**Bag palletizer for small feed and pellet mills**

**Who and why**
- Mills stack 25 kg bags by hand. They want a floor-standing column robot to do it. They run it themselves and pay for its repairs.

**The work**
- Filled bags: 25 kg, 300 or 400 mm wide, up to 700 mm long, 100 to 140 mm thick.
- 400 bags an hour, two shifts a day.
- Pick-up: roller table, 50 mm rollers at 104 mm centres, open below.
- Pallets: 1200 x 1000 mm, 135 mm high.
- Bags go on any layer from the pallet's deck to 1.7 m above the floor, with their centres up to 1.8 m from the machine's turning axis.
- One table and two pallets, spread over up to 270 degrees.
- Bags travel level and stay held through an emergency stop or power cut.

**Site**
- Indoors, fenced, dusty.
- Height up to 3.7 m; footing within 900 x 900 mm; mass up to 1,000 kg.
- Supply: 380 V three-phase, 16 A; air at 6 bar.
- Safety to ISO 10218-1.

**Upkeep**
- Wearing parts are catalogue items, changed with hand tools.
- The part that holds the bag comes off and goes back within 30 minutes.

**Money and making**
- 120 machines a year.
- Works cost up to EUR 16,000, without the control cabinet.
- The maker is a plate fabricator. Its largest mill has 0.85 m of travel and 0.6 m under the spindle. Larger machining goes out at a price that this budget can't bear.

# The design

**1. What the bag asks for**

A level bag needs three positions and one turn, so four axes are enough. At 400 an hour, each bag has 9 s. I estimate the lifted parts at 180 kg, or 205 kg with a bag. With the arm straight, they put about 2.5 kN m on the turning axis.

**2. A column with a folding arm**

- A six-axis arm has two axes that the bag doesn't need, and its shoulder motor would hold up the load all day.
- A gantry needs posts outside a 900 mm footing.
- A sliding boom sticks out behind when it is drawn in.

I choose a turning column, a carriage that climbs it, and two links that swing level. Only the lift works against gravity. The links are 1125 mm (turning axis to elbow) and 950 mm (elbow to wrist), which puts the wrist at 2075 mm.

**3. Turning, with the middle left free**

The column stands on a sealed slewing ring with 80 internal teeth of module 6. A 24-tooth pinion on a 35:1 planetary reducer drives it. A reducer on the axis would block the cables.

- Torque: 11 N m x 35 x 80/24 x 0.9 = 1155 N m. With an inertia of about 500 kg m², that gives 2.3 rad/s².
- The motor's brake gives 16 x 117 = 1870 N m. It stops the loaded arm's 760 J in 0.41 rad, or 23 degrees.
- If the brake fails, a block under the column pushes a rocker into an elastomer buffer rated at 920 J in an emergency.

The harness rises on the axis and twists over 1025 mm: 165 / 1.025 = 161 degrees a metre, against a cable rating of 180.

**4. Lifting by chain**

A 32 mm ball screw with a 20 mm lead would turn at 2100 rpm for 700 mm/s. Over 2.2 m, with one end fixed and the other supported, it whirls near 1,100 rpm. Two 16A roller chains have no such limit, cost less, and any mill can replace them.

- A 3.1 kW servo drives them through a 25:1 worm gearbox and 21-tooth sprockets (pitch radius 85 mm): 14.8 x 25 x 0.8 / 0.085 = 3.5 kN, rated at 3.4. The load is 205 x 9.81 = 2.0 kN.
- One chain alone breaks at about 55 kN, against a 7.5 kN peak.
- The carriage runs on two size 30 rails. Its blocks are 352 mm apart, so 2.2 kN m loads each with 2.2 / 0.352 / 2 = 3.1 kN.
- Bellows keep dust off the rails and most of each chain. The sprockets on top run bare.

**5. A straight column that never sees the mill**

The column is 2581 mm long: a folded 6.35 mm shell, 460 x 370 mm, closed by a 7.94 mm wall. Its two sides alone limit the tilt under 2.5 kN m to about 0.0005 rad, or 1 mm at the bag.

It can't be machined here, and sending it out breaks the budget. So the accurate faces are loose pieces: six rail seats of 799 mm and a round flange of 640 mm. They sit on 3 mm of steel-filled epoxy, which sets while a jig holds them true, and are then screwed down. The carriage plate is bedded on its rail blocks in the same way, because the arm welded to it won't stand under the spindle.

**6. Elbow and wrist**

Each joint hangs from its reducer's own bearings, which saves a bearing housing.

| Joint | Reducer | Rated torque | Inertia (estimate) | Acceleration |
|---|---|---|---|---|
| Elbow | cycloidal, 105:1 | 412 N m | 84 kg m² | 4.9 rad/s² |
| Wrist | strain wave, 80:1 | 76 N m | 5 kg m² | 15 rad/s² |

The forearm, gripper and bag load the elbow's bearings with about 0.8 kN m at rest. If the carriage runs into its shock absorbers, I estimate 2.5 kN m against a permitted 3.33.

The inner arm is a welded box of 6.35 mm plate, 245 mm deep at the root and 137 at the tip. At its knee, 1.2 kN m over 156,000 mm³ gives about 8 MPa, so stiffness governs. Hollow boxes also keep the mass down.

**7. Holding a dusty bag**

Suction leaks on woven, dusty bags and needs a blower. Two combs of seven tines, at the table's 104 mm pitch, reach under the bag between the rollers.

- A 50 mm cylinder closes each jaw with at least 70 N m. Half a bag at the tine tips asks for 123 N x 0.145 m = 18 N m.
- A crossed link keeps the jaws together, so the bag stays central.
- Second mounting holes move each jaw out by 40 mm. Between the feet of their shanks, the shut jaws then leave 378 mm instead of 298.
- A plate presses the bag from above. Its facing is stock rubber strip, 100 mm wide and cut to length with a knife. Past 110 mm it would have to be shaped round the plate's screws, and only we could supply it.
- Closed-centre valves trap the air when power fails, and spring brakes hold all four axes.

Two shifts mean nearly two million grips a year. The jaw shafts are therefore 26 mm where plates are welded on, although their bearings are 20 mm. The jaws' four pins will wear, so they are hardened catalogue pins with a head and a clip groove, ordered by length. Pins of our own would tie the mills to us.

**8. Making 120 a year**

- Plates: laser-cut, folded where needed, welded. This needs no casting patterns, which 120 machines a year would be slow to repay. Stock thicknesses repeat throughout.
- Elbow and wrist seats: turned with 1 mm of stock, then finished after welding and stress relief. The finishing cut removes the warp. The forearm's two seats are 950 mm apart, beyond the mill's travel, so it is moved along the table and trued to the first seat.
- Jaws: stainless 304, unpainted, since bags would rub paint off. Combs: aluminium 6061, for low weight at the wrist.
- Slew pinion: 16MnCr5, hobbed and case-hardened.
- Bought: servos, reducers, slewing ring, rails, chains, bearings, cylinders, valves, jaw pins, rubber strip.

**9. Assembly and service**

1. Weld the frames, relieve the column and arms, mill the seats, paint.
2. Anchor the base; fit the stop and slewing ring.
3. Bed the rail seats and flange on the column. Fit the slew drive and rails, then crane it onto the ring by four M20 eyes.
4. Fit the lift head, thread the chains, and bed the carriage on its blocks.
5. Hang the forearm, then the bench-built gripper.
6. Run the cables. From the column they pass through a drag chain to the carriage, then through conduit over both links. Close bellows and covers.

Six M8 nuts hold the whole gripper; its cable, air hose and conduit come off at the junction box and valves. Three hatches open the column's back. The pinion drops through the base ring and leaves by the drum's window.

**10. Check against the brief**

| Target | Verdict |
|---|---|
| 25 kg bags, 300 and 400 mm wide | Grip torque met. A 400 bag stops the jaws 3 to 8 degrees short of shut, depending on where it bulges; its hold is to be tested |
| 700 mm long | Met: combs 644 mm long, 28 mm overhang at each end |
| 100 to 140 mm thick | The pad's travel covers 77 to 163 mm everywhere over the tines. With the jaws open, a link crank hangs to 140 mm near the bag's edge, so the thickest bags are to be tested; if they touch it, both jaws' link cranks must be shortened alike |
| 400 bags an hour | To be tested. With the table midway in the 270 degrees: two 135-degree swings 4.2 s, four 0.4 m lifts 3.3 s, jaws 0.8 s, creep at the deck 0.6 s: 8.9 s, or 404 an hour. From one end, 270-degree swings make it 11.6 s, a miss: the mills must be asked whether the table can stand between the pallets |
| Two shifts a day | Not shown: the life of reducers, chains and jaw welds in dust must be worked out |
| Roller table | To be tested: both combs' tines take 45 mm of each 54 mm gap, which leaves 4.3 mm a side. Their screw heads pass near the rollers' tops, where the gap is wider. The slew gear's play alone can take 0.3 x 1.8 / 0.24 = 2.3 mm of the 4.3 |
| Deck to 1.7 m | Met: the swinging tips' lowest point can be set from 89 to 1939 mm above the floor. In the last 80 mm, near the deck, the lift creeps at 100 mm/s |
| 1.8 m to bag centre | Met: 1.98 m at the worst wrist angle |
| 270 degrees | Met: 330 |
| Level, and held in a stop | Level by layout; holding to be tested |
| 3.7 m high | Met: 3.28 m |
| 900 mm footing | Met: 800 mm |
| 1,000 kg | To be weighed. The budget is 800 kg, but summing the pieces gives about 900 |
| 380 V, 16 A; 6 bar | Current not shown: 7.3 kW of motors on 10.5 kVA leaves out losses, power factor and peaks, so the drives' line current over a cycle has to be calculated. Air met: cylinders sized at 6 bar |
| ISO 10218-1 | To be assessed |
| Wearing parts | Missed in part: chains, bearings, cylinders, jaw pins and the pad's rubber are catalogue items; the slew pinion and tines are ours. Hand tools undo their screws and clips; the jaws' bushes are pressed in, and changing them by hand is to be tried. Before release, the pinion must give way to a stock gear, which the model still lacks: its width, its bore and the life of its teeth under 346 N m / 0.072 m = 4.8 kN have to be worked out. The mills must also be asked whether they accept tines that only we supply |
| Gripper change in 30 minutes | To be timed |
| EUR 16,000 | Not costed; every piece must be priced first. Chains, epoxy beds, four axes and folded plate serve it |

Weak spots that stay open:

- Elbow and wrist have no hard stops, only safety-rated soft limits. The elbow's must lie about 17 degrees inside its range, which keeps the wrist some 1.15 m from the turning axis. Pallets must be placed to suit, and the mills' stacking patterns checked against that.
- The opening jaws swing out beside the bag, so it is released above its neighbours and drops up to 0.2 m. The mills must say whether their bags bear that.
- Changing bag width means moving screws; we have yet to ask how often the mills would do so.

design.py (build123d, millimetres) builds the pieces and their assembly, and ends with product, the parts list, where each made piece names the folder of its shop programs. Its other words: bodies: what moves as one, the first standing still; joins: how the copies of a body hold; joints: a tree, each at 0 in the pose drawn; loops: pins that close a linkage; couples: gears, screws, belts and cables; cables: drawn only; order: each copy with the way it comes from, and how far; show: about six seconds of the product at work; stands: false if it is held, hung or bolted down; mounted: what a wall, door or bench holds; beside: lies by the product; slings: cloth or cord fast to two bodies; bends: pressed aside as the other moves; yearly: how many are made in a year; spec: the ratings, loads, sizes and flows of such a product; drives: what moves each axis; tools: tool points with their payload; unit: two parts of one bought reducer or screw. Part 1 of 5:

FILE: design.py
"""Column bag palletizer: slewing column, chain lift, folding arm and fork gripper."""
import math
from functools import cache

from build123d import *


# Stock plate
T2, T3, T5, T6, T8, T10, T13, T16, T19 = 1.9, 3.04, 4.76, 6.35, 7.94, 9.53, 12.7, 15.88, 19.05
CLEAR = {4: 4.5, 5: 5.5, 6: 6.6, 8: 9, 10: 11, 12: 13.5}
PITCH = {3: 0.5, 4: 0.7, 5: 0.8, 6: 1, 8: 1.25, 10: 1.5, 12: 1.75, 16: 2, 20: 2.5}
CORE = {4: 3.3, 5: 4.2, 6: 5, 8: 6.8, 10: 8.5, 12: 10.2, 16: 14, 20: 17.5}
WELD_GAP = 0.2
LEAD_IN, SMALL_CHAMFER = 0.8, 0.5
SEAT_STOCK = 1  # left on the seats and pilots of elbow and wrist, and milled off the welded, stress-relieved arms
# The column is too long for the mill, and the inner arm too long to stand under it. So the flange and the rail seats are machined loose and screwed on.
# They and the rail blocks lie on beds of steel-filled epoxy, which takes up the weldment's warp and sets while a jig holds them square and in line
BED = 3
PLUG_THREAD, PLUG_PITCH, PLUG_L = 16, 1.5, 12  # screw plugs DIN 908
SEAL_CORD, SEAL_W, SEAL_H, SEAL_LEAD_IN = 1.5, 2, 1.15, 0.4  # O-rings lie in a step at each pilot's mouth, squeezed by 23%


def polar(r, angle):
    return r * math.cos(math.radians(angle)), r * math.sin(math.radians(angle))


def circle_of(d, count, start=0):
    return [polar(d / 2, start + 360 * k / count) for k in range(count)]


def grid(xs, ys):
    return [(x, y) for x in xs for y in ys]


def both(size):
    return -size, size


# Base
BASE_TURN = 26
FLOOR_W, FLOOR_R = 800, 25
ANCHOR_EDGE, ANCHOR_STEP, ANCHOR_HOLE, ANCHOR_L = 355, 225, 18, 90
ANCHOR_HOLES = grid(both(ANCHOR_EDGE), (-ANCHOR_STEP, 0, ANCHOR_STEP)) + grid((-ANCHOR_STEP, 0, ANCHOR_STEP), both(ANCHOR_EDGE))
ANCHORS = [(-ANCHOR_STEP, -ANCHOR_EDGE), (0, -ANCHOR_EDGE), *grid(both(ANCHOR_EDGE), [ANCHOR_STEP]), (-ANCHOR_EDGE, -ANCHOR_STEP), *grid(both(ANCHOR_STEP), [ANCHOR_EDGE])]
EARTH_AT = (230, -290)
DRUM_D, DRUM_H = 640, 295
GUSSET_FOOT, GUSSET_TOP, GUSSET_H = 192, 22, 291
WINDOW_ANGLE, WINDOW_Z, WINDOW_H = 40, 45, 220  # window in the drum's back; the pinion drops through the drum ring and leaves by it
FRAME_W, FRAME_Y, FRAME_RIM = 212, 292, 24
FRAME_SCREWS = grid(both((FRAME_W - FRAME_RIM) / 2), (0, *both((WINDOW_H - FRAME_RIM) / 2)))
SOCKET_X, SOCKET_CUT, SOCKET_DEPTH, SOCKET_PITCH = -58, (35, 112), 22, (32, 130)  # size 24B bulkhead housing
SOCKET_SCREWS = grid([SOCKET_X + x for x in both(SOCKET_PITCH[0] / 2)], both(SOCKET_PITCH[1] / 2))
REGULATOR_X, AIR_MODULE, AIR_HOLE = 26, 40, 14  # the air passes the shut-off valve, the regulator and the dump valve
AIR_PORT, AIR_PITCH, AIR_PORT_L, AIR_Z = 13.16, 1.337, 8, (4, 26, 48)  # G1/4; each module's back, port and face
SHUT_OFF_X, DUMP_X = REGULATOR_X + AIR_MODULE, REGULATOR_X - AIR_MODULE
AIR_GLAND_AT, SMALL_GLAND = (DUMP_X, -66), 20
REGULATOR_SCREWS = grid([REGULATOR_X], (38, 62))
DRUM_RING_ID, DRUM_RING_T, FACED_BAND = 496, 18, 296  # seat of the slewing ring
CLAMP_HOLES = circle_of(612, 6, 5)  # for holding it on the mill
DRUM_RING_Z = T16 + DRUM_H
SEAT_Z = DRUM_RING_Z + DRUM_RING_T
STOOL_W, STOOL_L, STOOL_Z, STOOL_BEND = 150, 90, 130, 6  # holds the harness's lower end on the slew axis

# Slew drive
SLEW_H, RACE_H, RACE_D, RACE_PILOT = 50, 44, 566, 548  # the outer race's centring bore is H8
RACE_NIPPLE, NAMEPLATE, NAMEPLATE_ANGLE = -60, (72, 22), -80
INNER_BOLT_CIRCLE = 525
INNER_BOLTS, OUTER_BOLTS = circle_of(INNER_BOLT_CIRCLE, 36), circle_of(612, 36, 5)
MODULE, RING_TEETH, PINION_TEETH, BACKLASH = 6, 80, 24, 0.3
PINION_W, PINION_BORE, PINION_KEY, PINION_HUB_D, PINION_HUB_L = 36, 35, 10, 58, 30
PINION_FILLET = 2
PINION_KEYWAY, KEYWAY_R = PINION_BORE / 2 + 3.3, 0.6  # DIN 6885, key 10 x 8
PINION_ANGLE = 36
PINION_AT = polar(MODULE * (RING_TEETH - PINION_TEETH) / 2, PINION_ANGLE)
PINION_Z = SEAT_Z
PLANETARY_D, PLANETARY_L, PLANETARY_PILOT, SLEW_RATIO = 142, 180, 100, 35
PLANETARY_SCREWS = circle_of(120, 4, PINION_ANGLE + 45)
PLANETARY_HOLES = [(PINION_AT[0] + x, PINION_AT[1] + y) for x, y in PLANETARY_SCREWS]
END_WASHER_D = 48
FLANGE_SEAT_T, FLANGE_SPIGOT = 13, RACE_PILOT - 0.1  # the spigot sets the pinion's centre distance
KEY_HOLES = [polar(INNER_BOLT_CIRCLE / 2, angle) for angle in (70, 110)]  # plugged; each of the inner race's screws comes under one as the column turns
FLANGE_CLAMP_HOLE = polar(150, 110)  # for holding it on the mill
FOOT_Z = SEAT_Z + SLEW_H + FLANGE_SEAT_T
PLANETARY_END = PINION_Z - PINION_HUB_L + 1 - FOOT_Z
UNDERSIDE_Z = FOOT_Z - T16
SLEW_RANGE = 165

# Slew stop. One degree past either end of the range the column's block meets an upright rocker on the base, which opens an overtravel switch and leans into a buffer.
# Unbraked, with a bag at full reach, the arm brings 760 J: the buffer takes it in 33 mm with 45 kN, and the rocker gives way by 15 degrees of slew with 25 kN at its tip.
STOP_X, STOP_ROOT, STOP_TIP, STOP_TAPER, STOP_L = -212, 100, 48, 62, 96  # the block, welded under the column's side wall
ROCKER, ROCKER_X, ROCKER_Z, ROCKER_HEEL, ROCKER_L, ROCKER_SWING = (40, 50), 220, 50, 28, 256, 13
ROCKER_GAP, ROCKER_HOLE = ROCKER[0] + 1, 16
STOP_BUFFER, STOP_BUFFER_END, STOP_BUFFER_Z, STOP_PRELOAD = (82, 74, 12, 12), 60, 190, 0.5  # diameter, height, stud, stud length
STOP_SEAT, STOP_SEAT_Y = (ROCKER_GAP + 2 * T13, 70), ROCKER[1] / 2 + STOP_BUFFER[1] - STOP_PRELOAD
CRADLE_FOOT, CRADLE_W, CRADLE_NOTCH = 200, 330, (180, 138)  # the notch's width and its floor
SWITCH_L, SWITCH_HOLE, STOP_SWITCHES = 45, 13, grid(both(23), [118])  # each looks at one edge of the rocker

# Column
COLUMN_W, FRONT_Y, BACK_Y, COLUMN_L, SHELL_BEND = 460, -170, 200, 2581, 10
INNER_W = COLUMN_W - 2 * T6
COLUMN_Z = FOOT_Z + BED
HEAD_Z = COLUMN_Z + COLUMN_L
FOOT_SCREWS = grid(both(180), (-55, 10)) + grid((*both(200), *both(60)), [170])  # through the foot, which is welded into the column, and into the flange
FOOT_WINDOW_D, FOOT_NOTCH, FOOT_NOTCH_Y = 152, (32, 100), -37  # room for the slew reducer and the chains
TOP_Z = HEAD_Z + T19
EDGE_BAR = (18, 30)
HATCH, HATCH_Z, COVER_LAP = (300, 520), (700, 1980, 2660), 22  # service hatches in the back
COVER_SCREWS = grid(both(HATCH[0] / 2 + 12), (-HATCH[1] / 2, 0, HATCH[1] / 2))
SIDE_PLATE, SIDE_PLATE_Y, SIDE_PLATE_Z, SIDE_HOLE = (120, 150), 45, (1997, 2840), 64
SIDE_SCREWS = grid(both(48), both(63))
DIAPHRAGM_Z, DIAPHRAGM_RIM = (1200, 1650, 2320), 40
DIAPHRAGM_WINDOWS = (((-190, -55), 105), ((55, 190), 154))  # the chains' ways: their sides and back edge
# The harness rises on the slew axis in a guide tube, and twists over the 1025 mm between two glands: 161 degrees a metre. Smaller glands then hold it 90 behind the chains.
GUIDE_TUBE_D, GUIDE_TUBE_WALL, GUIDE_TUBE_Z, GUIDE_TUBE_L, BUNDLE_THREAD = 70, 2, 330, 820, 63
FLANGE_BORE = GUIDE_TUBE_D + 1  # the tube centres the column on its flange
HARNESS_X, HARNESS_Y, GLAND_THREAD = (-105, -35), 155, 50
GLANDS = [(x, HARNESS_Y, z + T6) for z in DIAPHRAGM_Z for x in HARNESS_X][1:]
RAIL_X, RAIL_W, RAIL_H, RAIL_L, RAIL_Z, RAIL_PITCH = 170, 28, 26, 2360, 502, 80  # size 30 profile rail
RAIL_HOLES = [20 + RAIL_PITCH * k for k in range(30)]
RAIL_SEAT, RAIL_SHOULDER, SEAT_PITCH, SEAT_GAP = (40, 16), 4, 800, 1  # each rail lies on three bars, as long as the mill's travel allows
SEAT_L, SEAT_AT = SEAT_PITCH - SEAT_GAP, [RAIL_L / 2 + SEAT_PITCH * k for k in (-1, 0, 1)]
SEAT_HOLES = grid([0], [y - RAIL_L / 2 for y in RAIL_HOLES if abs(y - RAIL_L / 2) < SEAT_L / 2])
SEAT_SCREWS, SEAT_PLAY_HOLE, SEAT_SINK = grid([0], (*both(80), *both(240), *both(382))), 10, (15, 8.5)  # sunk under the rail
WALL_SCREWS = [(x, RAIL_Z + middle + y) for x, middle in grid(both(RAIL_X), SEAT_AT) for _, y in SEAT_SCREWS]
WALL_Y = -85
WALL_BACK, RAIL_Y = WALL_Y + T8, WALL_Y - BED - RAIL_SEAT[1]
WALL_WINDOW, WALL_WINDOW_Z = (110, 300), (900, 1400, 1900, 2480)
IDLER_WINDOW, IDLER_WINDOW_Z = (44, 172), 490
BLOCK_H, BLOCK_W, BLOCK_L, BLOCK_SCREWS, BLOCK_THREAD = 45, 60, 97, grid(both(20), both(20)), 10  # HGH30CA, tapped M8 x 10
LUG, LUG_Z, BUFFER_AT = (110, 50), (527, 2824), grid(both(30), [-27])
BUFFER_D, BUFFER_PITCH, BUFFER_L, BUFFER_STROKE, PLUNGER_D, PLUNGER_L = 25, 1.5, 111, 25, 8, 60  # two shock absorbers at each end of the lift
# The robot is craned by all four eyes (DIN 580), on equal legs of 1.5 m or more, with its gripper empty and its arm lowered, folded and braked.
LIFTING_THREAD, LIFTING_HOLES = 20, grid(both(180), both(148))  # coarse thread; each eye screws in past riser and pillow block; plugged afterwards

# Lift drive
LIFT_RANGE = (-810, 1040)
SHAFT_Y, SHAFT_H, SHAFT_D, SHAFT_L = -18, 114, 40, 400
SHAFT_Z = TOP_Z + SHAFT_H
KEY_W, KEY_H, KEY_SEAT, KEYWAY_W = 12, 8, 5, 11.97  # DIN 6885 A, in a P9 keyway
SHAFT_KEYS = [(0, 110), (-121, 40), (121, 40)]
WORM_CENTRES, WORM_RATIO, GEARBOX_W, GEARBOX_L, WORM_FLANGE = 110, 25, 138, 220, 140
GEARBOX_SCREWS, WORM_CAP_D = grid(both(59), both(76)), 72
CHAIN_X, CHAIN_PITCH, ROLLER_D, CHAIN_INNER, LINK_H, LINK_T = 105, 25.4, 15.88, 15.75, 24, 3.2  # ISO 606 16A
SPROCKET_TEETH, IDLER_TEETH, TOOTH_W, CHAIN_LINKS = 21, 13, 14.6, 224  # the sprockets run bare, 3 m up and inside the cell's fence
SPROCKET_R, IDLER_R = (CHAIN_PITCH / 2 / math.sin(math.pi / n) for n in (SPROCKET_TEETH, IDLER_TEETH))
CHAIN_Y = SHAFT_Y - SPROCKET_R
IDLER_Y, IDLER_W = CHAIN_Y + IDLER_R, 18
CHAIN_SLOT, CHAIN_SLOTS = (42, 36), grid(both(CHAIN_X), (CHAIN_Y, SHAFT_Y + SPROCKET_R - 2))
SPACER_D, SPACER_BORE, SPACER_L = 28, 20.5, 14
CHEEK, CHEEK_Z, CHEEK_SLOT, CHEEK_SLOT_Z = (66, 146), COLUMN_Z + T16, (56, 21), 71
CHEEK_X = CHAIN_X - IDLER_W / 2 - SPACER_L - T13
JACK_LUG, JACK_X, JACK_L = (34, 30), CHEEK_X + T13 + SPACER_L / 2, 100  # a screw presses each idler down its slot to tension the chain
PILLOW_X, RISER = 175, (50, 170)
# Pillow blocks: bore, centre height, foot length, foot width, foot height, bolt pitch, bolt
UCP208, UCP204 = (SHAFT_D, 49, 184, 50, 18, 137, 12), (20, 33, 127, 38, 14, 95, 10)
SHIM_T = 1  # set so that the pillow blocks lie in line with the gearbox
RISER_H, RISER_TAP = SHAFT_H - UCP208[1] - SHIM_T, 26

# Carriage and inner arm
PLATE_W, PLATE_Z0, PLATE_Z1 = 404, 1318, 1816
PLATE_BACK = RAIL_Y - BLOCK_H - BED
PLATE_Y = PLATE_BACK - T19
BLOCK_Z, BLOCK_FACE_L, BED_LIP = (1391, 1743), 70, 5  # each bed's lip is its block's shoulder
BLOCK_HOLES = [(x + dx, z + dz) for x, z in grid(both(RAIL_X), BLOCK_Z) for dx, dz in BLOCK_SCREWS]
ANCHOR_Z, ANCHOR_H, ANCHOR_SCREWS, ANCHOR_TAP, ANCHOR_BITE = 1726, 126, (-46, 0, 46), 18, 9
ANCHOR_REACH, ANCHOR_FOOT, ANCHOR_PLAY_HOLE, WASHER_T = CHAIN_Y - PLATE_BACK, (34, 25), 12, 4
ANCHOR_ROLLERS = [(SHAFT_Z - ANCHOR_Z) % CHAIN_PITCH + CHAIN_PITCH * k for k in range(-4, 4)]
KEEPER_SCREWS, KEEPER_GRIP = [ANCHOR_ROLLERS[k] + CHAIN_PITCH / 2 for k in (2, 4)], 25.5
ADJUSTER_LUG, ADJUSTER_X, ADJUSTER_GAP, ADJUSTER_TAP = (30, 32), 18, 6, 22  # each anchor hangs on a screw that sets it 2 either way, so that the chains share the load
ADJUSTER_Z = ANCHOR_Z - ANCHOR_H / 2 - ANCHOR_FOOT[1] - ADJUSTER_GAP - T13
ANCHOR_SCREW_HOLES = grid(both(CHAIN_X), [ANCHOR_Z + z for z in ANCHOR_SCREWS])
STRIKER, STRIKER_Z = (110, 56), (1400, 1721)
# A flag between the strikers covers a switch over the last 80 at each end of the lift, where it may only creep. From 700 mm/s the spring brake stops it in 70, delay included.
# Should that fail, the shock absorbers take the 142 J in their stroke, at 2.3 g with the weight: 2500 N m on the elbow's bearings, which may bear 3330.
SLOW_ZONE, BUFFER_GAP, LIMIT_X, LIMIT_GAP = 80, 5, 42, 1.5
STRIKER_ENDS = (STRIKER_Z[0] + LIFT_RANGE[0], STRIKER_Z[1] + T13 + LIFT_RANGE[1])
LIMIT_Z, BUFFER_Z = (STRIKER_ENDS[0] + SLOW_ZONE, STRIKER_ENDS[1] - SLOW_ZONE), (STRIKER_ENDS[0] - BUFFER_GAP, STRIKER_ENDS[1] + BUFFER_GAP)
STRIP_X, LOWER_STRIP_H, UPPER_STRIP_H = (-192, -96, 0, 96, 192), 32, 24
LOWER_STRIP_HOLES, UPPER_STRIP_HOLES = grid(STRIP_X, (9, 24)), grid(STRIP_X, [12])
STRIP_HOLES = [(x, PLATE_Z0 + z) for x, z in LOWER_STRIP_HOLES] + [(x, PLATE_Z1 - z) for x, z in UPPER_STRIP_HOLES]
END_STRIP, END_STRIP_Y, END_STRIP_X = (300, 18), -130, (-135, -72, 72, 135)
END_STRIP_HOLES = grid(END_STRIP_X, [END_STRIP_Y])
# Each bellows is 0.2 cloth on 0.5 stiffeners. A pleat shuts to 2.1 and opens to 56, so that 37 of them run from 78 to 2072;
# the lift's range asks for 110 to 1963, and 80 to 1994 with the buffers squeezed.
BELLOWS_W, BELLOWS_Y, PLEATS, PLEAT_DEPTH, CREASE, HEM = 408, FRONT_Y, 37, 32, 1, 2
LOWER_SAG, UPPER_SAG = (11, 120), (5, 80)  # so many of the lowest pleats hang half shut, over this height
ELBOW_Y, ARM_W, ARM_Z, ARM_ROOT_Z, ARM_TIP_Z, ARM_KNEE_Y, ARM_BEND = -1125, 160, 1520, 1765, 1657, -850, 10
ARM_INNER = ARM_W - 2 * T6
SIDE_RIB, SIDE_RIB_Z, UNDER_RIB = (113, 100), (ARM_Z, 1742), (110, 164)
DRAG_X, DRAG_W, DRAG_T, DRAG_R, DRAG_PITCH, DRAG_WALL = -264, 60, 36, 100, 40, 1.5
DRAG_FRONT_Y, DRAG_LOOP_Z, DRAG_MOVING_Z, DRAG_FIXED_Z = -196, 1138, 1640, 1795
DRAG_BACK_Y = DRAG_FRONT_Y + 2 * DRAG_R
DRAG_SCREWS, BRACKET_H, BRACKET_TAB, BRACKET_BEND = both(14), 30, 72, 10
BRACKET_Y = DRAG_FRONT_Y - DRAG_T / 2
BRACKET_SCREWS = (BRACKET_Y - 44, BRACKET_Y - 60)
DRAG_LUG = (66, 34)

# Elbow
ELBOW_ANGLE, ELBOW_RANGE, ELBOW_RATIO = 81, 130, 105
ELBOW_D, TUBE_WALL, HOUSING_Z, HOUSING_H = 203, 8, 1517, 163
ELBOW_BORE, PLATE_PLAY = 193, 0.2  # the tubes are bored, with a shoulder that squares each plate, which is welded from above
ELBOW_PLATE_D = ELBOW_BORE - PLATE_PLAY
ELBOW_PLATE_Z, ELBOW_PLATE_H, RV_POCKET = 1564, 51, 25
ELBOW_SEAT_D, MOTOR_SEAT_H = 162, 5  # each motor's seat stands clear of the plate's weld
ELBOW_TIES, CAP_TIES = circle_of(177, 4, 45), circle_of(44, 4, 45)  # tie bolts hold the welded arms down on the mill
RV_D, RV_PILOT, RV_OUTPUT_D, RV_OUTPUT_PILOT, RV_FLANGE, RV_TAP = 190, 160, 150, 60, 24, 22  # size 40 cycloidal reducer
RV_CASE_SCREWS, RV_OUTPUT_SCREWS = circle_of(175, 16, 11.25), circle_of(110, 8)
ELBOW_STANDOFFS, STANDOFF_L, STANDOFF_TAP = [polar(75, a) for a in (0, 180, 270)], 60, 12
ELBOW_NIPPLE, ELBOW_MOTOR_TAP = (73, -22), 16  # grease goes in under the lid, and out by the plug in the output's middle
HUB_Z, HUB_TOP, CAP_T, CAP_RIM, CAP_PILOT_H, CAP_BORE = 1351, 1511, 20, 10, 4, 30
CAP_PILOT = RV_OUTPUT_PILOT - 0.03
HUB_RING_ID, HUB_COVER_SCREWS = 156, circle_of(174, 4, 45)

# Forearm and wrist
FOREARM_L, FOREARM_Z, FOREARM_H, FOREARM_W, FOREARM_BEND = 950, 1361, 136, (176, 140), 6
WRIST_D, WRIST_Z, WRIST_H, WRIST_RATIO, WRIST_RANGE = 159, 1355, 145, 80, 180
WRIST_BORE = 149
WRIST_PLATE_D = WRIST_BORE - PLATE_PLAY
WRIST_PLATE_Z, WRIST_PLATE_H, WAVE_POCKET, WRIST_SEAT_D = 1400, 25, 6, 112
WAVE_D, WAVE_PILOT, WAVE_OUTPUT_D, WAVE_FLANGE = 138, 112, 80, 16  # size 32 strain wave unit
WAVE_CASE_SCREWS, WAVE_OUTPUT_SCREWS = circle_of(125, 12, 15), circle_of(58, 8, 22.5)
WRIST_STANDOFFS = [polar(48, a) for a in (0, 180, 270)]
WRIST_NIPPLE, WRIST_MOTOR_TAP = (42, -20), 12
TOOL_D, TOOL_T, TOOL_PILOT, TOOL_PILOT_H, TOOL_POCKET, TOOL_BORE = 145, 21, 90, 4, 3, 25
TOOL_RIM, TOOL_BOSS = 7, 92  # six nuts on the rim hold the whole gripper, and a spanner reaches them under the hub
TOOL_SPIGOT = TOOL_PILOT - 0.3
TOOL_CIRCLE = 125
TOOL_SCREWS, DOWEL_AT, DOWEL_D = circle_of(TOOL_CIRCLE, 6), polar(TOOL_CIRCLE / 2, 90), 8
DOWEL_SEAT = DOWEL_D - 0.03
HOLDER, HOLDER_WALL, HOLDER_SCREWS = (55, 60, 110), 3, both(9)
HOLDER_X, ARM_HOLDER_Y = (222, 830), -930
CLIP_X, ARM_CLIP_Y, CLIP_H, CLIP_SCREWS = 518, (-470, -690), 26, both(30)
CONDUIT_D, TOP_CONDUIT_D, FITTING_THREAD, FITTING_HOLE, FITTING_L = 34, 27, 32, 33, 42

# Servos: frame, length, shaft, shaft length, spigot, bolt circle, screw
SLEW_SERVO, LIFT_SERVO, ELBOW_SERVO = ((130, length, 22, 57, 110, 145, 8) for length in (290, 330, 197))
WRIST_SERVO, WRIST_PLUG = (60, 124, 14, 30, 50, 70, 5), 28
SERVO_FLANGE = 12
BRAKE_L = {SLEW_SERVO: 58, LIFT_SERVO: 58, ELBOW_SERVO: 40, WRIST_SERVO: 24}
SHAFT_END_TAP = {22: (6, 16), 14: (5, 14)}  # thread and depth in a shaft's end
INPUT_GEAR_WEB, WAVE_HUB_WEB = 7, 5  # a screw draws each reducer's input against the end of its motor's shaft
LARGE_SPIGOT_H, SMALL_SPIGOT_H, INPUT_GAP = 5, 3, 2  # each input's hub runs clear of its motor's spigot

# Gripper
GRIPPER_TURN = -56.5
DECK_Z, DECK_W, DECK_L, DECK_SKIRT, DECK_BEND, SKIRT_CUT = 1215, 362, 496, 51, 6, (170, 15)
JAW_MID, PIVOT_Y, PILLOW_SPREAD = -93, -144, 148
JAW_SETTINGS = (0, 40)  # second holes set each jaw and its cylinder further out: 298 between the shut shanks for narrow bags, 378 for wide ones
PIVOT_Z = DECK_Z - T5 - UCP204[1]
BRIDGE_W, BRIDGE_L, BRIDGE_H = 232, 214, 116
BRIDGE_SLOT, BRIDGE_SLOT_Y, BRIDGE_SLOT_Z = (76, 22), (-75, -25, 25, 75), 50
TOOL_Z = DECK_Z + BRIDGE_H
ARCH_FOOT, ARCH_TOP, ARCH_H, ARCH_R = 314, 274, 134, 26
JAW_SHUT, JAW_OPEN, JAW_WIDEST = 8, 53, 58
JAW_SHAFT_L, JAW_ARM_X, LEVER_X, LEVER_GAP = 330, 108, -53, 15
JAW_SHAFT_D, JOURNAL_D, JOURNAL_L, JOURNAL_FILLET = 26, UCP204[0], 43, 2  # the shaft is thicker between its bearings, where levers, cranks and arms are welded on
CRANK, NEAR_CRANK, FAR_CRANK, PIN_D = 95, 17, 46, 10
# A crossed link ties the jaws together, so that they shut on the bag's middle: one crank hangs down and the other stands up.
# With one jaw held up, it passes the other cylinder's whole torque with 2 kN. Its bushed eyes run on hard pins, in forked cranks close to the bearings.
LINK_CRANK, LINK_ROOT, LINK_X, LINK_PIN_D, LINK_EYE, LINK_W, LINK_PLAY = 60, 38, 81, 12, 26, 18, 0.3
LINK_BUSH_L, LINK_FORK, PIN_RELIEF = 8, 2 * T6 + T8 + 2 * LINK_PLAY, (11.4, 1.5)
LINK_SLOPE = math.degrees(math.asin(LINK_CRANK / -PIVOT_Y))
LINK_ANGLES = [(JAW_SHUT + JAW_WIDEST) / 2 + way * (90 - LINK_SLOPE) for way in both(1)]
TINE_PITCH, TINE_COUNT, COMB_BAR, COMB_FACE = 104, 7, 20, 4
TINE_X = [TINE_PITCH * (k - TINE_COUNT // 2) for k in range(TINE_COUNT)]
COMB_L = TINE_PITCH * (TINE_COUNT - 1) + COMB_BAR
TOP_BAR_Z, LOW_BAR_Z, LOW_BAR_T, SHANK_L = -70, -160, 8, 126
TINE_SCREWS, SHANK_TAP = (-182, -197), 13
JAW_STRIP, JAW_STRIP_SCREWS = (276, 24), (-127, 26, 127)
CYLINDER_W, CYLINDER_L, CYLINDER_TAIL, CYLINDER_BORE, PIN_REACH, TRUNNION_D = 64, 125, 14, 50, 143, 12
TRUNNION_H, TRUNNION_BLOCK_W, TRUNNION_X, TRUNNION_SCREWS, BUSH_D, BLOCK_TAP = 40, 30, 39, both(8), 14, 14
GUIDE_AT, GUIDE, GUIDE_Z, GUIDE_STROKE, GUIDE_RODS = (22, -153), (79, 40, 143), 1147, 100, both(27)
GUIDE_CAP, GUIDE_PISTON = 12, 16
GUIDE_SCREWS, GUIDE_BRACKET, GUIDE_BRACKET_BEND, GUIDE_SCREW_AT = both(22), (78, 36, 34), 6, (27, 25)
PAD_Z, PAD_L, PAD_W, PAD_LIP, PAD_BEND, PAD_SCREWS = 1135, 330, 156, 13, 4, both(14)
FACING, FACING_T = (320, 100), 5  # stock strip, clear of the plate's screws and notch; it comes from 175 to 75 above the shut tines, and presses any bag between
PAD_NOTCH, PAD_NOTCH_AT = (36, 80), (LINK_X + LINK_FORK / 2, -98)  # for the link and its near crank
REED_X, REED_SLOT, SLOT_NUT = 16, (3.2, 1.5, 6, 4), (5.8, 10, 3)  # a T-slot's neck and groove: the switch slides to where the jaws meet the bag
REED_SCREW, JAW_REEDS, GUIDE_REED_Z = (0, 8), grid([REED_X], (-85, -16)), 115  # the near cylinder tells that the jaws are shut, the far one that they are open
BOX, BOX_Y, BOX_Z, BOX_LID, BOX_WALL = (105, 58, 40), -14, 1186, 14, 3
BOX_SCREWS, LID_SCREWS, BOX_GLAND_AT = grid(both(30), [9]), grid(both(46), both(22.5)), (0, 26)
BOARD, BOARD_T, BOARD_Z, BOARD_SCREWS = (80, 44), 1.6, 10, grid(both(35), both(15))
BOARD_R, BOARD_HOLE, BOARD_INLET, BOARD_OUTLETS = 2, 3.2, (0, -15), grid([8.7 * k - 25 for k in range(7)], [14])
VALVE_BRACKET, VALVE_Y, VALVE_Z, VALVE_SCREWS = (150, 36), 190, 1184, (30, 62)
VALVE_STATIONS, VALVE_INLET = (33, 11), (-11, 22)  # the jaws' valve, the hold-down's valve
VALVE_PORTS = [(VALVE_STATIONS[valve], y) for valve, y in ((0, 68), (0, 50), (1, 50), (1, 32), (0, 32), (0, 14))]  # in the order of the tubes' lanes
COIL_PLUGS = (-77, -57)  # each valve has two coils
# A clamp under the bridge's roof holds the tubes lower than the arches, so that they pass under the forearm at every angle of the wrist.
TUBE_CLAMP, TUBE_CLAMP_Y, TUBE_CLAMP_SCREWS, TUBE_CLAMP_TAP = (84, 14, 20), 95, grid(both(36), [0]), 10
TUBE_D, TUBE_LANES, TUBE_DROP = 8, range(-25, 26, 10), 13
PALLET, PALLET_AT, PALLET_TURN = (1200, 1000, 135), (1340, 480), 29

# Frames
BASE = Rot(0, 0, BASE_TURN)
FOREARM = Pos(0, ELBOW_Y, 0) * Rot(0, 0, ELBOW_ANGLE - 90)
WRIST = FOREARM * Pos(FOREARM_L, 0, 0)
GRIPPER = Pos(WRIST.position) * Rot(0, 0, GRIPPER_TURN)
SIDES = [GRIPPER * Pos(0, JAW_MID, 0) * Rot(0, 0, turn) for turn in (0, 180)]
JAWS = [side * Pos(0, PIVOT_Y, PIVOT_Z) * Rot(-JAW_OPEN, 0, 0) for side in SIDES]
SKIRT = GRIPPER * Plane((DECK_W / 2, 0, 0), (0, 1, 0), (1, 0, 0)).location
BOX_PLACE = SKIRT * Pos(BOX_Y, BOX_Z, 0)
VALVE_PLACE = SKIRT * Pos(VALVE_Y, VALVE_Z, 0)
FLIP = Rot(180, 0, 0)
CUT = Mode.SUBTRACT


def facing_front(x, y, z):
    """Local z toward the front, local y up."""
    return Plane((x, y, z), (1, 0, 0), (0, -1, 0)).location


def facing_back(x, y, z):
    return Plane((x, y, z), (-1, 0, 0), (0, 1, 0)).location


def facing_right(x, y, z):
    """Local z along +x, local y up."""
    return Plane((x, y, z), (0, 1, 0), (1, 0, 0)).location


def facing_left(x, y, z):
    return Plane((x, y, z), (0, -1, 0), (-1, 0, 0)).location


def crank_pin(crank, jaw_angle):
    """Where a lever's pin lies, as (y, z) on its side of the gripper."""
    y, z = polar(CRANK, 90 + crank - jaw_angle)
    return PIVOT_Y + y, PIVOT_Z + z


def link_pins(jaw_angle, setting=0):
    """Where the link's two pins lie, as (y, z) on the near side of the gripper."""
    return [(way * (PIVOT_Y - setting + y), PIVOT_Z + z) for way, (y, z) in zip((1, -1), (polar(LINK_CRANK, angle - jaw_angle) for angle in LINK_ANGLES))]


TRUNNION_Y = [round(crank_pin(crank, JAW_WIDEST)[0] + PIN_REACH) for crank in (NEAR_CRANK, FAR_CRANK)]
TRUNNION_Z = DECK_Z + TRUNNION_H
PINS = [crank_pin(crank, JAW_OPEN) for crank in (NEAR_CRANK, FAR_CRANK)]
LINK_PINS = link_pins(JAW_OPEN)
LINK_L, LINK_TILT = math.dist(*LINK_PINS), math.degrees(math.atan2(LINK_PINS[1][1] - LINK_PINS[0][1], LINK_PINS[1][0] - LINK_PINS[0][0]))
CYLINDER_TILT = [-math.degrees(math.atan2(z - TRUNNION_Z, ty - y)) for (y, z), ty in zip(PINS, TRUNNION_Y)]
CYLINDERS = [side * Pos(LEVER_X, ty, TRUNNION_Z) * Rot(tilt, 0, 0) for side, ty, tilt in zip(SIDES, TRUNNION_Y, CYLINDER_TILT)]
RODS = [side * Pos(LEVER_X, y, z) * Rot(tilt, 0, 0) for side, (y, z), tilt in zip(SIDES, PINS, CYLINDER_TILT)]
TRUNNION_HOLES, WIDE_TRUNNION_HOLES = (
    [(way * (LEVER_X + dx), JAW_MID + way * (ty - out + dy)) for way, ty in zip((1, -1), TRUNNION_Y) for dx, dy in grid(both(TRUNNION_X), TRUNNION_SCREWS)] for out in JAW_SETTINGS)
PILLOW_HOLES, WIDE_PILLOW_HOLES = (grid(both(PILLOW_SPREAD), [JAW_MID + y + dy for y in both(PIVOT_Y - out) for dy in both(UCP204[5] / 2)]) for out in JAW_SETTINGS)
GUIDE_FACE_Y = GUIDE_AT[1] - GUIDE[1] / 2
GUIDE_FOOT_HOLES = [(GUIDE_AT[0] + x, GUIDE_FACE_Y - GUIDE_SCREW_AT[0]) for x in GUIDE_SCREWS]


# Features that many pieces share
def disc(d, z0, z1, at=((0, 0),), mode=Mode.ADD):
    with Locations(*[(x, y, (z0 + z1) / 2) for x, y in at]):
        Cylinder(d / 2, z1 - z0, mode=mode)


def bore(d, z0, z1, at=((0, 0),)):
    disc(d, z0, z1, at, CUT)


def block(xs, ys, zs, mode=Mode.ADD):
    with Locations(tuple(sum(span) / 2 for span in (xs, ys, zs))):
        Box(*(abs(b - a) for a, b in (xs, ys, zs)), mode=mode)


def barrel_x(d, x0, x1, at=((0, 0),), mode=Mode.ADD):
    with Locations(*[((x0 + x1) / 2, y, z) for y, z in at]):
        Cylinder(d / 2, x1 - x0, rotation=(0, 90, 0), mode=mode)


def barrel_y(d, y0, y1, at=((0, 0),), mode=Mode.ADD):
    with Locations(*[(x, (y0 + y1) / 2, z) for x, z in at]):
        Cylinder(d / 2, y1 - y0, rotation=(90, 0, 0), mode=mode)


def holes(d, at):
    with Locations(*at):
        Circle(d / 2, mode=CUT)


def windows(size, radius, at):
    with Locations(*at):
        RectangleRounded(*size, radius, mode=CUT)


def blind_tapped(d, depth, mouths):
    """Thread to depth, core hole three pitches deeper with the drill's point; each mouth's z points out of the metal."""
    floor = depth + 3 * PITCH[d]
    section = outline((0, 0), (d / 2, 0), (d / 2, -depth), (CORE[d] / 2, -depth), (CORE[d] / 2, -floor), (0, -floor - 0.3 * CORE[d]))
    tool = Solid.revolve((Plane.XZ * section).face(), 360, Axis.Z)
    add([mouth * tool for mouth in mouths], mode=CUT)


def outline(*corners):
    """A polygon as a sketch; a third number rounds that corner."""
    area = sum(a[0] * b[1] - b[0] * a[1] for a, b in zip(corners, corners[1:] + corners[:1]))
    with BuildSketch(mode=Mode.PRIVATE) as sketch:
        Polygon(*[c[:2] for c in (corners if area > 0 else corners[::-1])], align=None)
        for corner in corners:
            if len(corner) > 2:
                fillet(sketch.vertices().sort_by_distance((*corner[:2], 0))[0], corner[2])
    return sketch.sketch


def bent_section(path, t, radius):
    """The section of folded sheet, in the YZ plane, about its middle line."""
    points = [Vector(*p) for p in path]
    ways = [(b - a).normalized() for a, b in zip(points, points[1:])]
    sides = []
    for side in (1, -1):
        row = []
        for k, point in enumerate(points):
            before, after = ways[max(k - 1, 0)], ways[min(k, len(ways) - 1)]
            mean = (before + after) / (1 + before.dot(after))
            corner = (point.X - side * t / 2 * mean.Y, point.Y + side * t / 2 * mean.X)
            inside = side * before.cross(after).Z > 0
            row.append((*corner, radius if inside else radius + t) if 0 < k < len(ways) else corner)
        sides += row[::side]
    return Plane.YZ * outline(*sides)


def turned(*section):
    revolve(Plane.XZ * outline(*section), Axis.Z)


def flat_plate(size, t, radius=0, hole=0, at=()):
    with BuildPart() as part:
        with BuildSketch():
            RectangleRounded(*size, radius) if radius else Rectangle(*size)
            if at:
                holes(hole, at)
        extrude(amount=t)
    return part.part


def bored_tube(d, length, bore_d, low, high=0):
    """Tube that is bored to a shoulder, low deep from below and high deep from above."""
    r, i, b, c = d / 2, d / 2 - TUBE_WALL, bore_d / 2, LEAD_IN
    top = [(b + c, length), (b, length - c), (b, length - high), (i, length - high)] if high else [(i, length)]
    with BuildPart() as part:
        turned((b + c, 0), (r, 0), (r, length), *top, (i, low), (b, low), (b, c))
    return part.part


def headed_pin(shank, grip, head, groove, tail):
    r, c, end = shank / 2, SMALL_CHAMFER, grip + groove[1] + tail
    with BuildPart() as part:
        turned((0, -head[1]), (head[0] / 2, -head[1]), (head[0] / 2, 0), (r, 0), (r, grip), (groove[0] / 2, grip), (groove[0] / 2, end - tail), (r, end - tail), (r, end - c), (r - c, end), (0, end))
    return part.part


def tube(d, bore_d, length):
    with BuildPart() as part:
        with BuildSketch():
            Circle(d / 2)
            Circle(bore_d / 2, mode=CUT)
        extrude(amount=length)
    return part.part


def gear_outline(teeth, root_r, tip_r, thicker):
    """Involute teeth as a sketch, one of them on +x."""
    pitch_r = MODULE * teeth / 2
    base_r = pitch_r * math.cos(math.radians(20))

    def involute(r):
        angle = math.acos(min(base_r / r, 1))
        return math.tan(angle) - angle

    def half(r):
        return math.degrees((math.pi * MODULE / 2 + thicker) / (2 * pitch_r) + involute(pitch_r) - involute(r))

    start_r = max(root_r, base_r)
    radii = [start_r + (tip_r - start_r) * k / 5 for k in range(6)]
    flank = [(r, half(r)) for r in radii]
    foot = half(start_r) + (1.8 if root_r < base_r else 0)  # root fillet of the pinion
    step, edges = 360 / teeth, []
    for k in range(teeth):
        for way in (-1, 1):
            edges.append(Edge.make_spline([Vector(*polar(r, k * step + way * a)) for r, a in flank]))
            if root_r < base_r:
                edges.append(Edge.make_three_point_arc(*[polar(r, k * step + way * a) for r, a in (flank[0], (root_r + 1.1, half(start_r) + 0.5), (root_r, foot))]))
        edges.append(Edge.make_three_point_arc(*[polar(tip_r, k * step + a) for a in (-half(tip_r), 0, half(tip_r))]))
        edges.append(Edge.make_three_point_arc(*[polar(root_r, k * step + a) for a in (foot, step / 2, step - foot)]))
    return Face(Wire(edges))


# Base
def make_floor_plate():
    with BuildPart() as part:
        with BuildSketch():
            RectangleRounded(FLOOR_W, FLOOR_W, FLOOR_R)
            holes(ANCHOR_HOLE, ANCHOR_HOLES)
            holes(12, [EARTH_AT])
        extrude(amount=T16)
    return part.part


def make_drum():
    with BuildPart() as part:
        add(tube(DRUM_D, DRUM_D - 2 * T10, DRUM_H))
        window = outline((0, 0), *[polar(DRUM_D, 90 + a) for a in both(WINDOW_ANGLE / 2)])
        extrude(Pos(0, 0, WINDOW_Z) * window, WINDOW_H, mode=CUT)
    return part.part


def make_gusset():
    with BuildPart() as part:
        extrude(outline((0, 0), (GUSSET_FOOT, 0), (GUSSET_FOOT, 6), (GUSSET_TOP, GUSSET_H), (0, GUSSET_H)), T13)
    return part.part


def make_window_frame():
    with BuildPart() as part:
        with BuildSketch():
            Rectangle(FRAME_W, WINDOW_H - WELD_GAP)
            windows((FRAME_W - 2 * FRAME_RIM, WINDOW_H - 2 * FRAME_RIM), 10, [(0, 0)])
            holes(5, FRAME_SCREWS)
        extrude(amount=T19)
    return part.part


def make_socket_plate():
    with BuildPart() as part:
        with BuildSketch():
            RectangleRounded(FRAME_W - 2, WINDOW_H - 2, 6)
            holes(CLEAR[5], FRAME_SCREWS)
            windows(SOCKET_CUT, 3, [(SOCKET_X, 0)])
            holes(AIR_HOLE, [(DUMP_X, 0)])
            holes(SMALL_GLAND, [AIR_GLAND_AT])
            holes(4, SOCKET_SCREWS)
            holes(5, REGULATOR_SCREWS)
        extrude(amount=T6)
    return part.part


def make_drum_ring():
    with BuildPart() as part:
        add(tube(DRUM_D, DRUM_RING_ID, T19))
        bore(2 * FACED_BAND, DRUM_RING_T, T19)
        bore(12, 0, T19, INNER_BOLTS)
        bore(CLEAR[6], 0, T19, CLAMP_HOLES)
    return part.part


def make_stop_cheek():
    half, seat, (notch, floor) = CRADLE_W / 2, STOP_SEAT_Y + T13, CRADLE_NOTCH
    low, top = (STOP_BUFFER_Z + z for z in both(STOP_SEAT[1] / 2))
    side = [(CRADLE_FOOT / 2, T16), (half, floor), (half, top, 10), (seat, top), (seat, low), (notch / 2, floor, 20)]
    with BuildPart() as part:
        with BuildSketch():
            add(outline(*side, *[(-corner[0], *corner[1:]) for corner in side[::-1]]))
            holes(ROCKER_HOLE, [(0, ROCKER_Z)])
            holes(12, STOP_SWITCHES)
        extrude(amount=T13)
    return part.part


def make_stop_seat():
    return flat_plate(STOP_SEAT, T13, 0, STOP_BUFFER[2], [(0, 0)])


def make_stop_rocker():
    with BuildPart() as part:
        block(both(ROCKER[0] / 2), both(ROCKER[1] / 2), (-ROCKER_HEEL, ROCKER_L))
        barrel_x(ROCKER_HOLE, *both(ROCKER[0] / 2), mode=CUT)
    return part.part


ROCKER_PIN = (ROCKER_HOLE - 0.15, STOP_SEAT[0] + 0.5, (22, 4), (12, 1.4), 4)  # shank, grip, head, groove, tail


def make_rocker_pin():
    return headed_pin(*ROCKER_PIN)


def make_stop_buffer():
    (d, height, stud, stud_l), end = STOP_BUFFER, STOP_BUFFER_END / 2
    with BuildPart() as part:
        with BuildSketch(Plane.XZ):
            with BuildLine():
                Polyline((end, 0), (stud / 2, 0), (stud / 2, -stud_l), (0, -stud_l), (0, height), (end, height))
                ThreePointArc((end, height), (d / 2, height / 2), (end, 0))
            make_face()
        revolve(axis=Axis.Z)
    return part.part


STOOL_PATH = [(way * (STOOL_W - T5) / 2, z) for way, z in ((-1, T16), (-1, STOOL_Z - T5 / 2), (1, STOOL_Z - T5 / 2), (1, T16))]


def make_harness_stool():
    with BuildPart() as part:
        extrude(bent_section(STOOL_PATH, T5, STOOL_BEND), STOOL_L / 2, both=True)
        bore(BUNDLE_THREAD + 1, STOOL_Z - T5, STOOL_Z)
    return part.part


def make_slew_ring_inner():
    r, pitch_r = RACE_D / 2, MODULE * RING_TEETH / 2
    with BuildPart() as part:
        turned((200, 0), (r - 1, 0), (r - 1, 17), (r + 7, 25), (r - 1, 33), (r - 1, RACE_H), (200, RACE_H))
        extrude(gear_outline(RING_TEETH, pitch_r - MODULE, pitch_r + 1.25 * MODULE, 0), RACE_H, dir=(0, 0, 1), mode=CUT)
        bore(CLEAR[12], 0, RACE_H, INNER_BOLTS)
        bore(20, RACE_H - 13, RACE_H, INNER_BOLTS)
    return part.part

def make_slew_ring_outer():
    r, rim, low, pilot = RACE_D / 2, DRUM_D / 2, SLEW_H - RACE_H, RACE_PILOT / 2
    middle, (width, height) = (low + SLEW_H) / 2, NAMEPLATE
    with BuildPart() as part:
        turned((r - 0.9, low), (rim - 1, low), (rim, low + 1), (rim, SLEW_H - 1), (rim - 1, SLEW_H), (pilot + LEAD_IN, SLEW_H), (pilot, SLEW_H - LEAD_IN), (pilot, RACE_H + 1),
               (r - 0.9, RACE_H + 1), (r - 0.9, 33), (r + 7.1, 25), (r - 0.9, 17))
        bore(12, SLEW_H - 28, SLEW_H, OUTER_BOLTS)
        with Locations(Rot(0, 0, RACE_NIPPLE)):
            barrel_x(14, rim - 6, rim + 1, [(0, middle)], CUT)
            barrel_x(7, rim - 7, rim, [(0, middle)])  # grease nipple
        arc = math.degrees(width / rim)
        plate = outline(*[(x, middle + z) for x, z in ((rim - 1, -height / 2), (rim + 1, -height / 2), (rim + 1, height / 2), (rim - 1, height / 2))])
        revolve(Rot(0, 0, NAMEPLATE_ANGLE - arc / 2) * (Plane.XZ * plate), Axis.Z, arc)  # nameplate
    return part.part


def make_slew_pinion():
    pitch_r = MODULE * PINION_TEETH / 2
    with BuildPart() as part:
        extrude(gear_outline(PINION_TEETH, pitch_r - 1.25 * MODULE, pitch_r + MODULE, -BACKLASH), PINION_W, dir=(0, 0, 1))
        r, hub, low, c = PINION_BORE / 2, PINION_HUB_D / 2, -PINION_HUB_L, LEAD_IN
        turned((0, low), (hub - c, low), (hub, low + c), (hub, 0, PINION_FILLET), (hub + 4, 0), (hub + 4, 1), (0, 1))
        section = outline((0, low), (r + c, low), (r, low + c), (r, PINION_W - c), (r + c, PINION_W), (0, PINION_W))
        revolve(Plane.XZ * section, Axis.Z, mode=CUT)
        with BuildSketch(Plane.XY.offset(low)):
            RectangleRounded(PINION_KEYWAY, PINION_KEY, KEYWAY_R, align=(Align.MIN, Align.CENTER))
        extrude(amount=PINION_W + PINION_HUB_L, mode=CUT)
    return part.part


def make_end_washer():
    return tube(END_WASHER_D, CLEAR[12], T6)


def make_planetary_case():
    frame, _, _, _, spigot, pcd, screw = SLEW_SERVO
    with BuildPart() as part:
        disc(PLANETARY_PILOT - 0.03, -6, 0)
        disc(PLANETARY_D, 0, PLANETARY_L - 30)
        extrude(Pos(0, 0, PLANETARY_L - 30) * servo_square(frame), 30)
        bore(45.06, -6, 40)
        bore(116, 40, 100.1)
        bore(42.06, 100, PLANETARY_L)
        bore(62.06, 119.96, 134.04)
        bore(spigot + 0.04, PLANETARY_L - 6, PLANETARY_L)
        bore(10, 0, 22, PLANETARY_SCREWS)
        bore(screw, PLANETARY_L - 20, PLANETARY_L, circle_of(pcd, 4, 45))
    return part.part


def make_planetary_output():
    shoulder, end = PINION_Z + PINION_W - FOOT_Z, PLANETARY_END
    with BuildPart() as part:
        disc(PINION_BORE - 0.02, end, shoulder)
        disc(45, shoulder, 40.05)
        disc(112, 40.05, 100.05)
        bore(28, 60, 101)
        block((0, PINION_KEYWAY - 0.3), both(PINION_KEY / 2 - 0.01), (end + 2, shoulder - 3))
        bore(12, end, end + 28)
    return part.part


def motor_socket(servo, top, spare=1):
    """The keyed bore that takes a servo's shaft."""
    d, length = servo[2:4]
    bore(d + 0.02, top - length - spare, top)
    block(both(d / 7 + 0.01), (0, d * 0.64), (top - length - spare, top), CUT)


def screwed_socket(servo, top, web, end):
    """The shaft bottoms on a web, under which the head of its end screw lies."""
    screw, floor = SHAFT_END_TAP[servo[2]][0], top - servo[3]
    motor_socket(servo, top, 0)
    bore(CLEAR[screw], end, floor)
    bore(2 * screw, end, floor - web)


def make_planetary_input():
    with BuildPart() as part:
        disc(26, 62, 101)
        disc(42, 101, PLANETARY_L - 8)
        disc(62, 120, 134)  # bearing
        motor_socket(SLEW_SERVO, PLANETARY_L)
    return part.part


# Servos: flange face at z = 0, shaft toward -z, sockets toward +y
def servo_square(frame):
    with BuildSketch(mode=Mode.PRIVATE) as sketch:
        Rectangle(frame, frame)
        chamfer(sketch.vertices(), frame / 13 if frame > 100 else 1.5)
    return sketch.sketch


def servo_sockets(servo):
    """Diameter, face and heights of the power and the encoder socket."""
    frame, length = servo[:2]
    return (20, frame / 2 + 14, (length - 97, length - 50)) if frame > 100 else (12, frame / 2 + WRIST_PLUG, (length - 33, length - 13))


def sockets_of(motor, servo):
    _, face, heights = servo_sockets(servo)
    return [motor * facing_back(0, face, z) for z in heights]


def make_servo_housing(servo):
    frame, length, shaft, _, spigot, pcd, screw = servo
    body, recess, large = length - 27, pcd / 2 / math.sqrt(2) - 0.9 * screw - 0.8, frame > 100
    socket, face, heights = servo_sockets(servo)
    with BuildPart() as part:
        extrude(servo_square(frame), SERVO_FLANGE)
        disc(spigot - 0.02, -LARGE_SPIGOT_H if large else -SMALL_SPIGOT_H, 0)
        with BuildSketch(Plane.XY.offset(SERVO_FLANGE)):
            Rectangle(frame, frame)
            windows((frame / 2, frame / 2), screw, grid(both(recess + frame / 4), both(recess + frame / 4)))
            if large:
                windows((9, 7), 2, grid((-30, 30), both(frame / 2)) + grid((-10, 10), [-frame / 2]))
                windows((7, 9), 2, grid(both(frame / 2), (-30, -10, 10, 30)))
        extrude(amount=(body if large else length) - SERVO_FLANGE)
        if large:
            disc(69, body, length)
            chamfer(part.edges().group_by(Axis.Z)[-1], 2)
        else:
            block(both(11), (frame / 2, face - 12), (length - 44, length - 2))
        barrel_y(socket, frame / 2, face, grid([0], heights))
        bore(0.8 * frame, 16, body - 12)
        bore(shaft + 3.04, -6, body)
        bore(0.48 * frame, body, length - 4)
        bore(CLEAR[screw], 0, SERVO_FLANGE, circle_of(pcd, 4, 45))
    return part.part


def brake_span(servo):
    return servo[1] - 42 - BRAKE_L[servo], servo[1] - 42


def winding_end(servo):
    return brake_span(servo)[0] - (15 if servo[0] > 100 else 5)


def make_servo_stator(servo):
    with BuildPart() as part:
        disc(0.8 * servo[0], 24, winding_end(servo))
        bore(0.48 * servo[0], 24, winding_end(servo))
    return part.part


def make_servo_rotor(servo):
    frame, length, shaft, shaft_l = servo[:4]
    with BuildPart() as part:
        disc(shaft, -shaft_l, 0)
        block(both(shaft / 7), (0, 0.62 * shaft), (-shaft_l + 3, -10))
        disc(shaft + 3, 0, length - 28)
        disc(shaft + 9, 16.05, length - 39.05)
        disc(0.46 * frame, 28, winding_end(servo) - 4)
        disc(8, length - 28, length - 8)
        disc(0.68 * frame, brake_span(servo)[0] + 8, brake_span(servo)[0] + 15)  # brake disc
        screw, depth = SHAFT_END_TAP[shaft]
        bore(screw, -shaft_l, depth - shaft_l)
    return part.part


def make_servo_encoder(servo):
    with BuildPart() as part:
        disc(0.44 * servo[0], servo[1] - 27, servo[1] - 7)
        bore(8.1, servo[1] - 27, servo[1] - 7)
    return part.part


def make_servo_brake(servo):
    frame, shaft, (low, top) = servo[0], servo[2], brake_span(servo)
    with BuildPart() as part:
        disc(0.8 * frame, low, top)
        bore(shaft + 12, low, top)
        bore(0.68 * frame + 2, low + 7.7, low + 15.3)
    return part.part


def make_motor_plug():
    with BuildPart() as part:
        turned((0, 0.1), (10, 0.1), (10, -11), (14, -11), (14, 4), (11.5, 6), (11.5, 18), (8, 24), (0, 24))
    return part.part


def make_wrist_plug():
    with BuildPart() as part:
        turned((0, 0.1), (6, 0.1), (6, -9), (8, -9), (8, 3), (7, 4), (7, 13), (5, 18), (0, 18))
    return part.part


# Column
def make_column_flange():  # seat, spigot and pilot are cut once its stop block is welded on, before the column is screwed to it
    with BuildPart() as part:
        with BuildSketch():
            Circle(DRUM_D / 2)
            holes(CLEAR[12], OUTER_BOLTS)
            holes(FLANGE_BORE, [(0, 0)])
            holes(12, FOOT_SCREWS)
            holes(PLANETARY_PILOT, [PINION_AT])
            holes(CLEAR[10], PLANETARY_HOLES)
            holes(CLEAR[6], [FLANGE_CLAMP_HOLE])
            holes(PLUG_THREAD, KEY_HOLES)
            holes(5, END_STRIP_HOLES)
        extrude(amount=T16)
        add(tube(DRUM_D + 2, FLANGE_SPIGOT, T16 - FLANGE_SEAT_T), mode=CUT)
    return part.part


def column_inside():
    """The room between the rail wall and the shell, as a sketch."""
    x, y0, y1, corner = INNER_W / 2 - WELD_GAP, WALL_BACK, BACK_Y - T6, 14
    return outline((-x, y0), (x, y0), (x, y1 - corner), (x - corner, y1), (corner - x, y1), (-x, y1 - corner))


def foot_layer(plan, t):
    with BuildPart() as part:
        with BuildSketch():
            add(plan)
            holes(GUIDE_TUBE_D + 2 * WELD_GAP, [(0, 0)])
            holes(FOOT_WINDOW_D, grid(both(PINION_AT[0]), [PINION_AT[1]]))
            windows(FOOT_NOTCH, 6, grid(both(CHAIN_X), [FOOT_NOTCH_Y]))
            holes(CLEAR[12], FOOT_SCREWS)
        extrude(amount=t)
    return part.part


def make_column_foot():
    return foot_layer(column_inside(), T16)


def make_foot_bed():
    x, bay = COLUMN_W / 2, INNER_W / 2 - EDGE_BAR[0]
    side = [(bay, WALL_Y), (bay, FRONT_Y), (x, FRONT_Y), (x, BACK_Y, SHELL_BEND + T6)]
    return foot_layer(outline(*side, *[(-corner[0], *corner[1:]) for corner in side[::-1]]), BED)


def make_guide_tube():
    return tube(GUIDE_TUBE_D, GUIDE_TUBE_D - 2 * GUIDE_TUBE_WALL, GUIDE_TUBE_L)


def make_edge_bush():
    r, seat = GUIDE_TUBE_D / 2, GUIDE_TUBE_D / 2 - GUIDE_TUBE_WALL
    with BuildPart() as part:
        turned((seat - 4, -15), (seat - 1, -15), (seat, -13), (seat, 0), (r + 2, 0), (r + 2, 6, 1), (seat - 4, 6, 5))
    return part.part


# The shell lies with its length along x; y runs across the column and z from its back to its front.
SHELL_PATH = [(way * (COLUMN_W - T6) / 2, z) for way, z in ((-1, BACK_Y - FRONT_Y), (-1, T6 / 2), (1, T6 / 2), (1, BACK_Y - FRONT_Y))]
SHELL_BACK_HOLES = [(z - COLUMN_Z + dz, x) for z in HATCH_Z for x, dz in COVER_SCREWS]
SHELL_SIDE_HOLES = [(z - COLUMN_Z + dz, BACK_Y - SIDE_PLATE_Y + dy) for z in SIDE_PLATE_Z for dy, dz in SIDE_SCREWS]
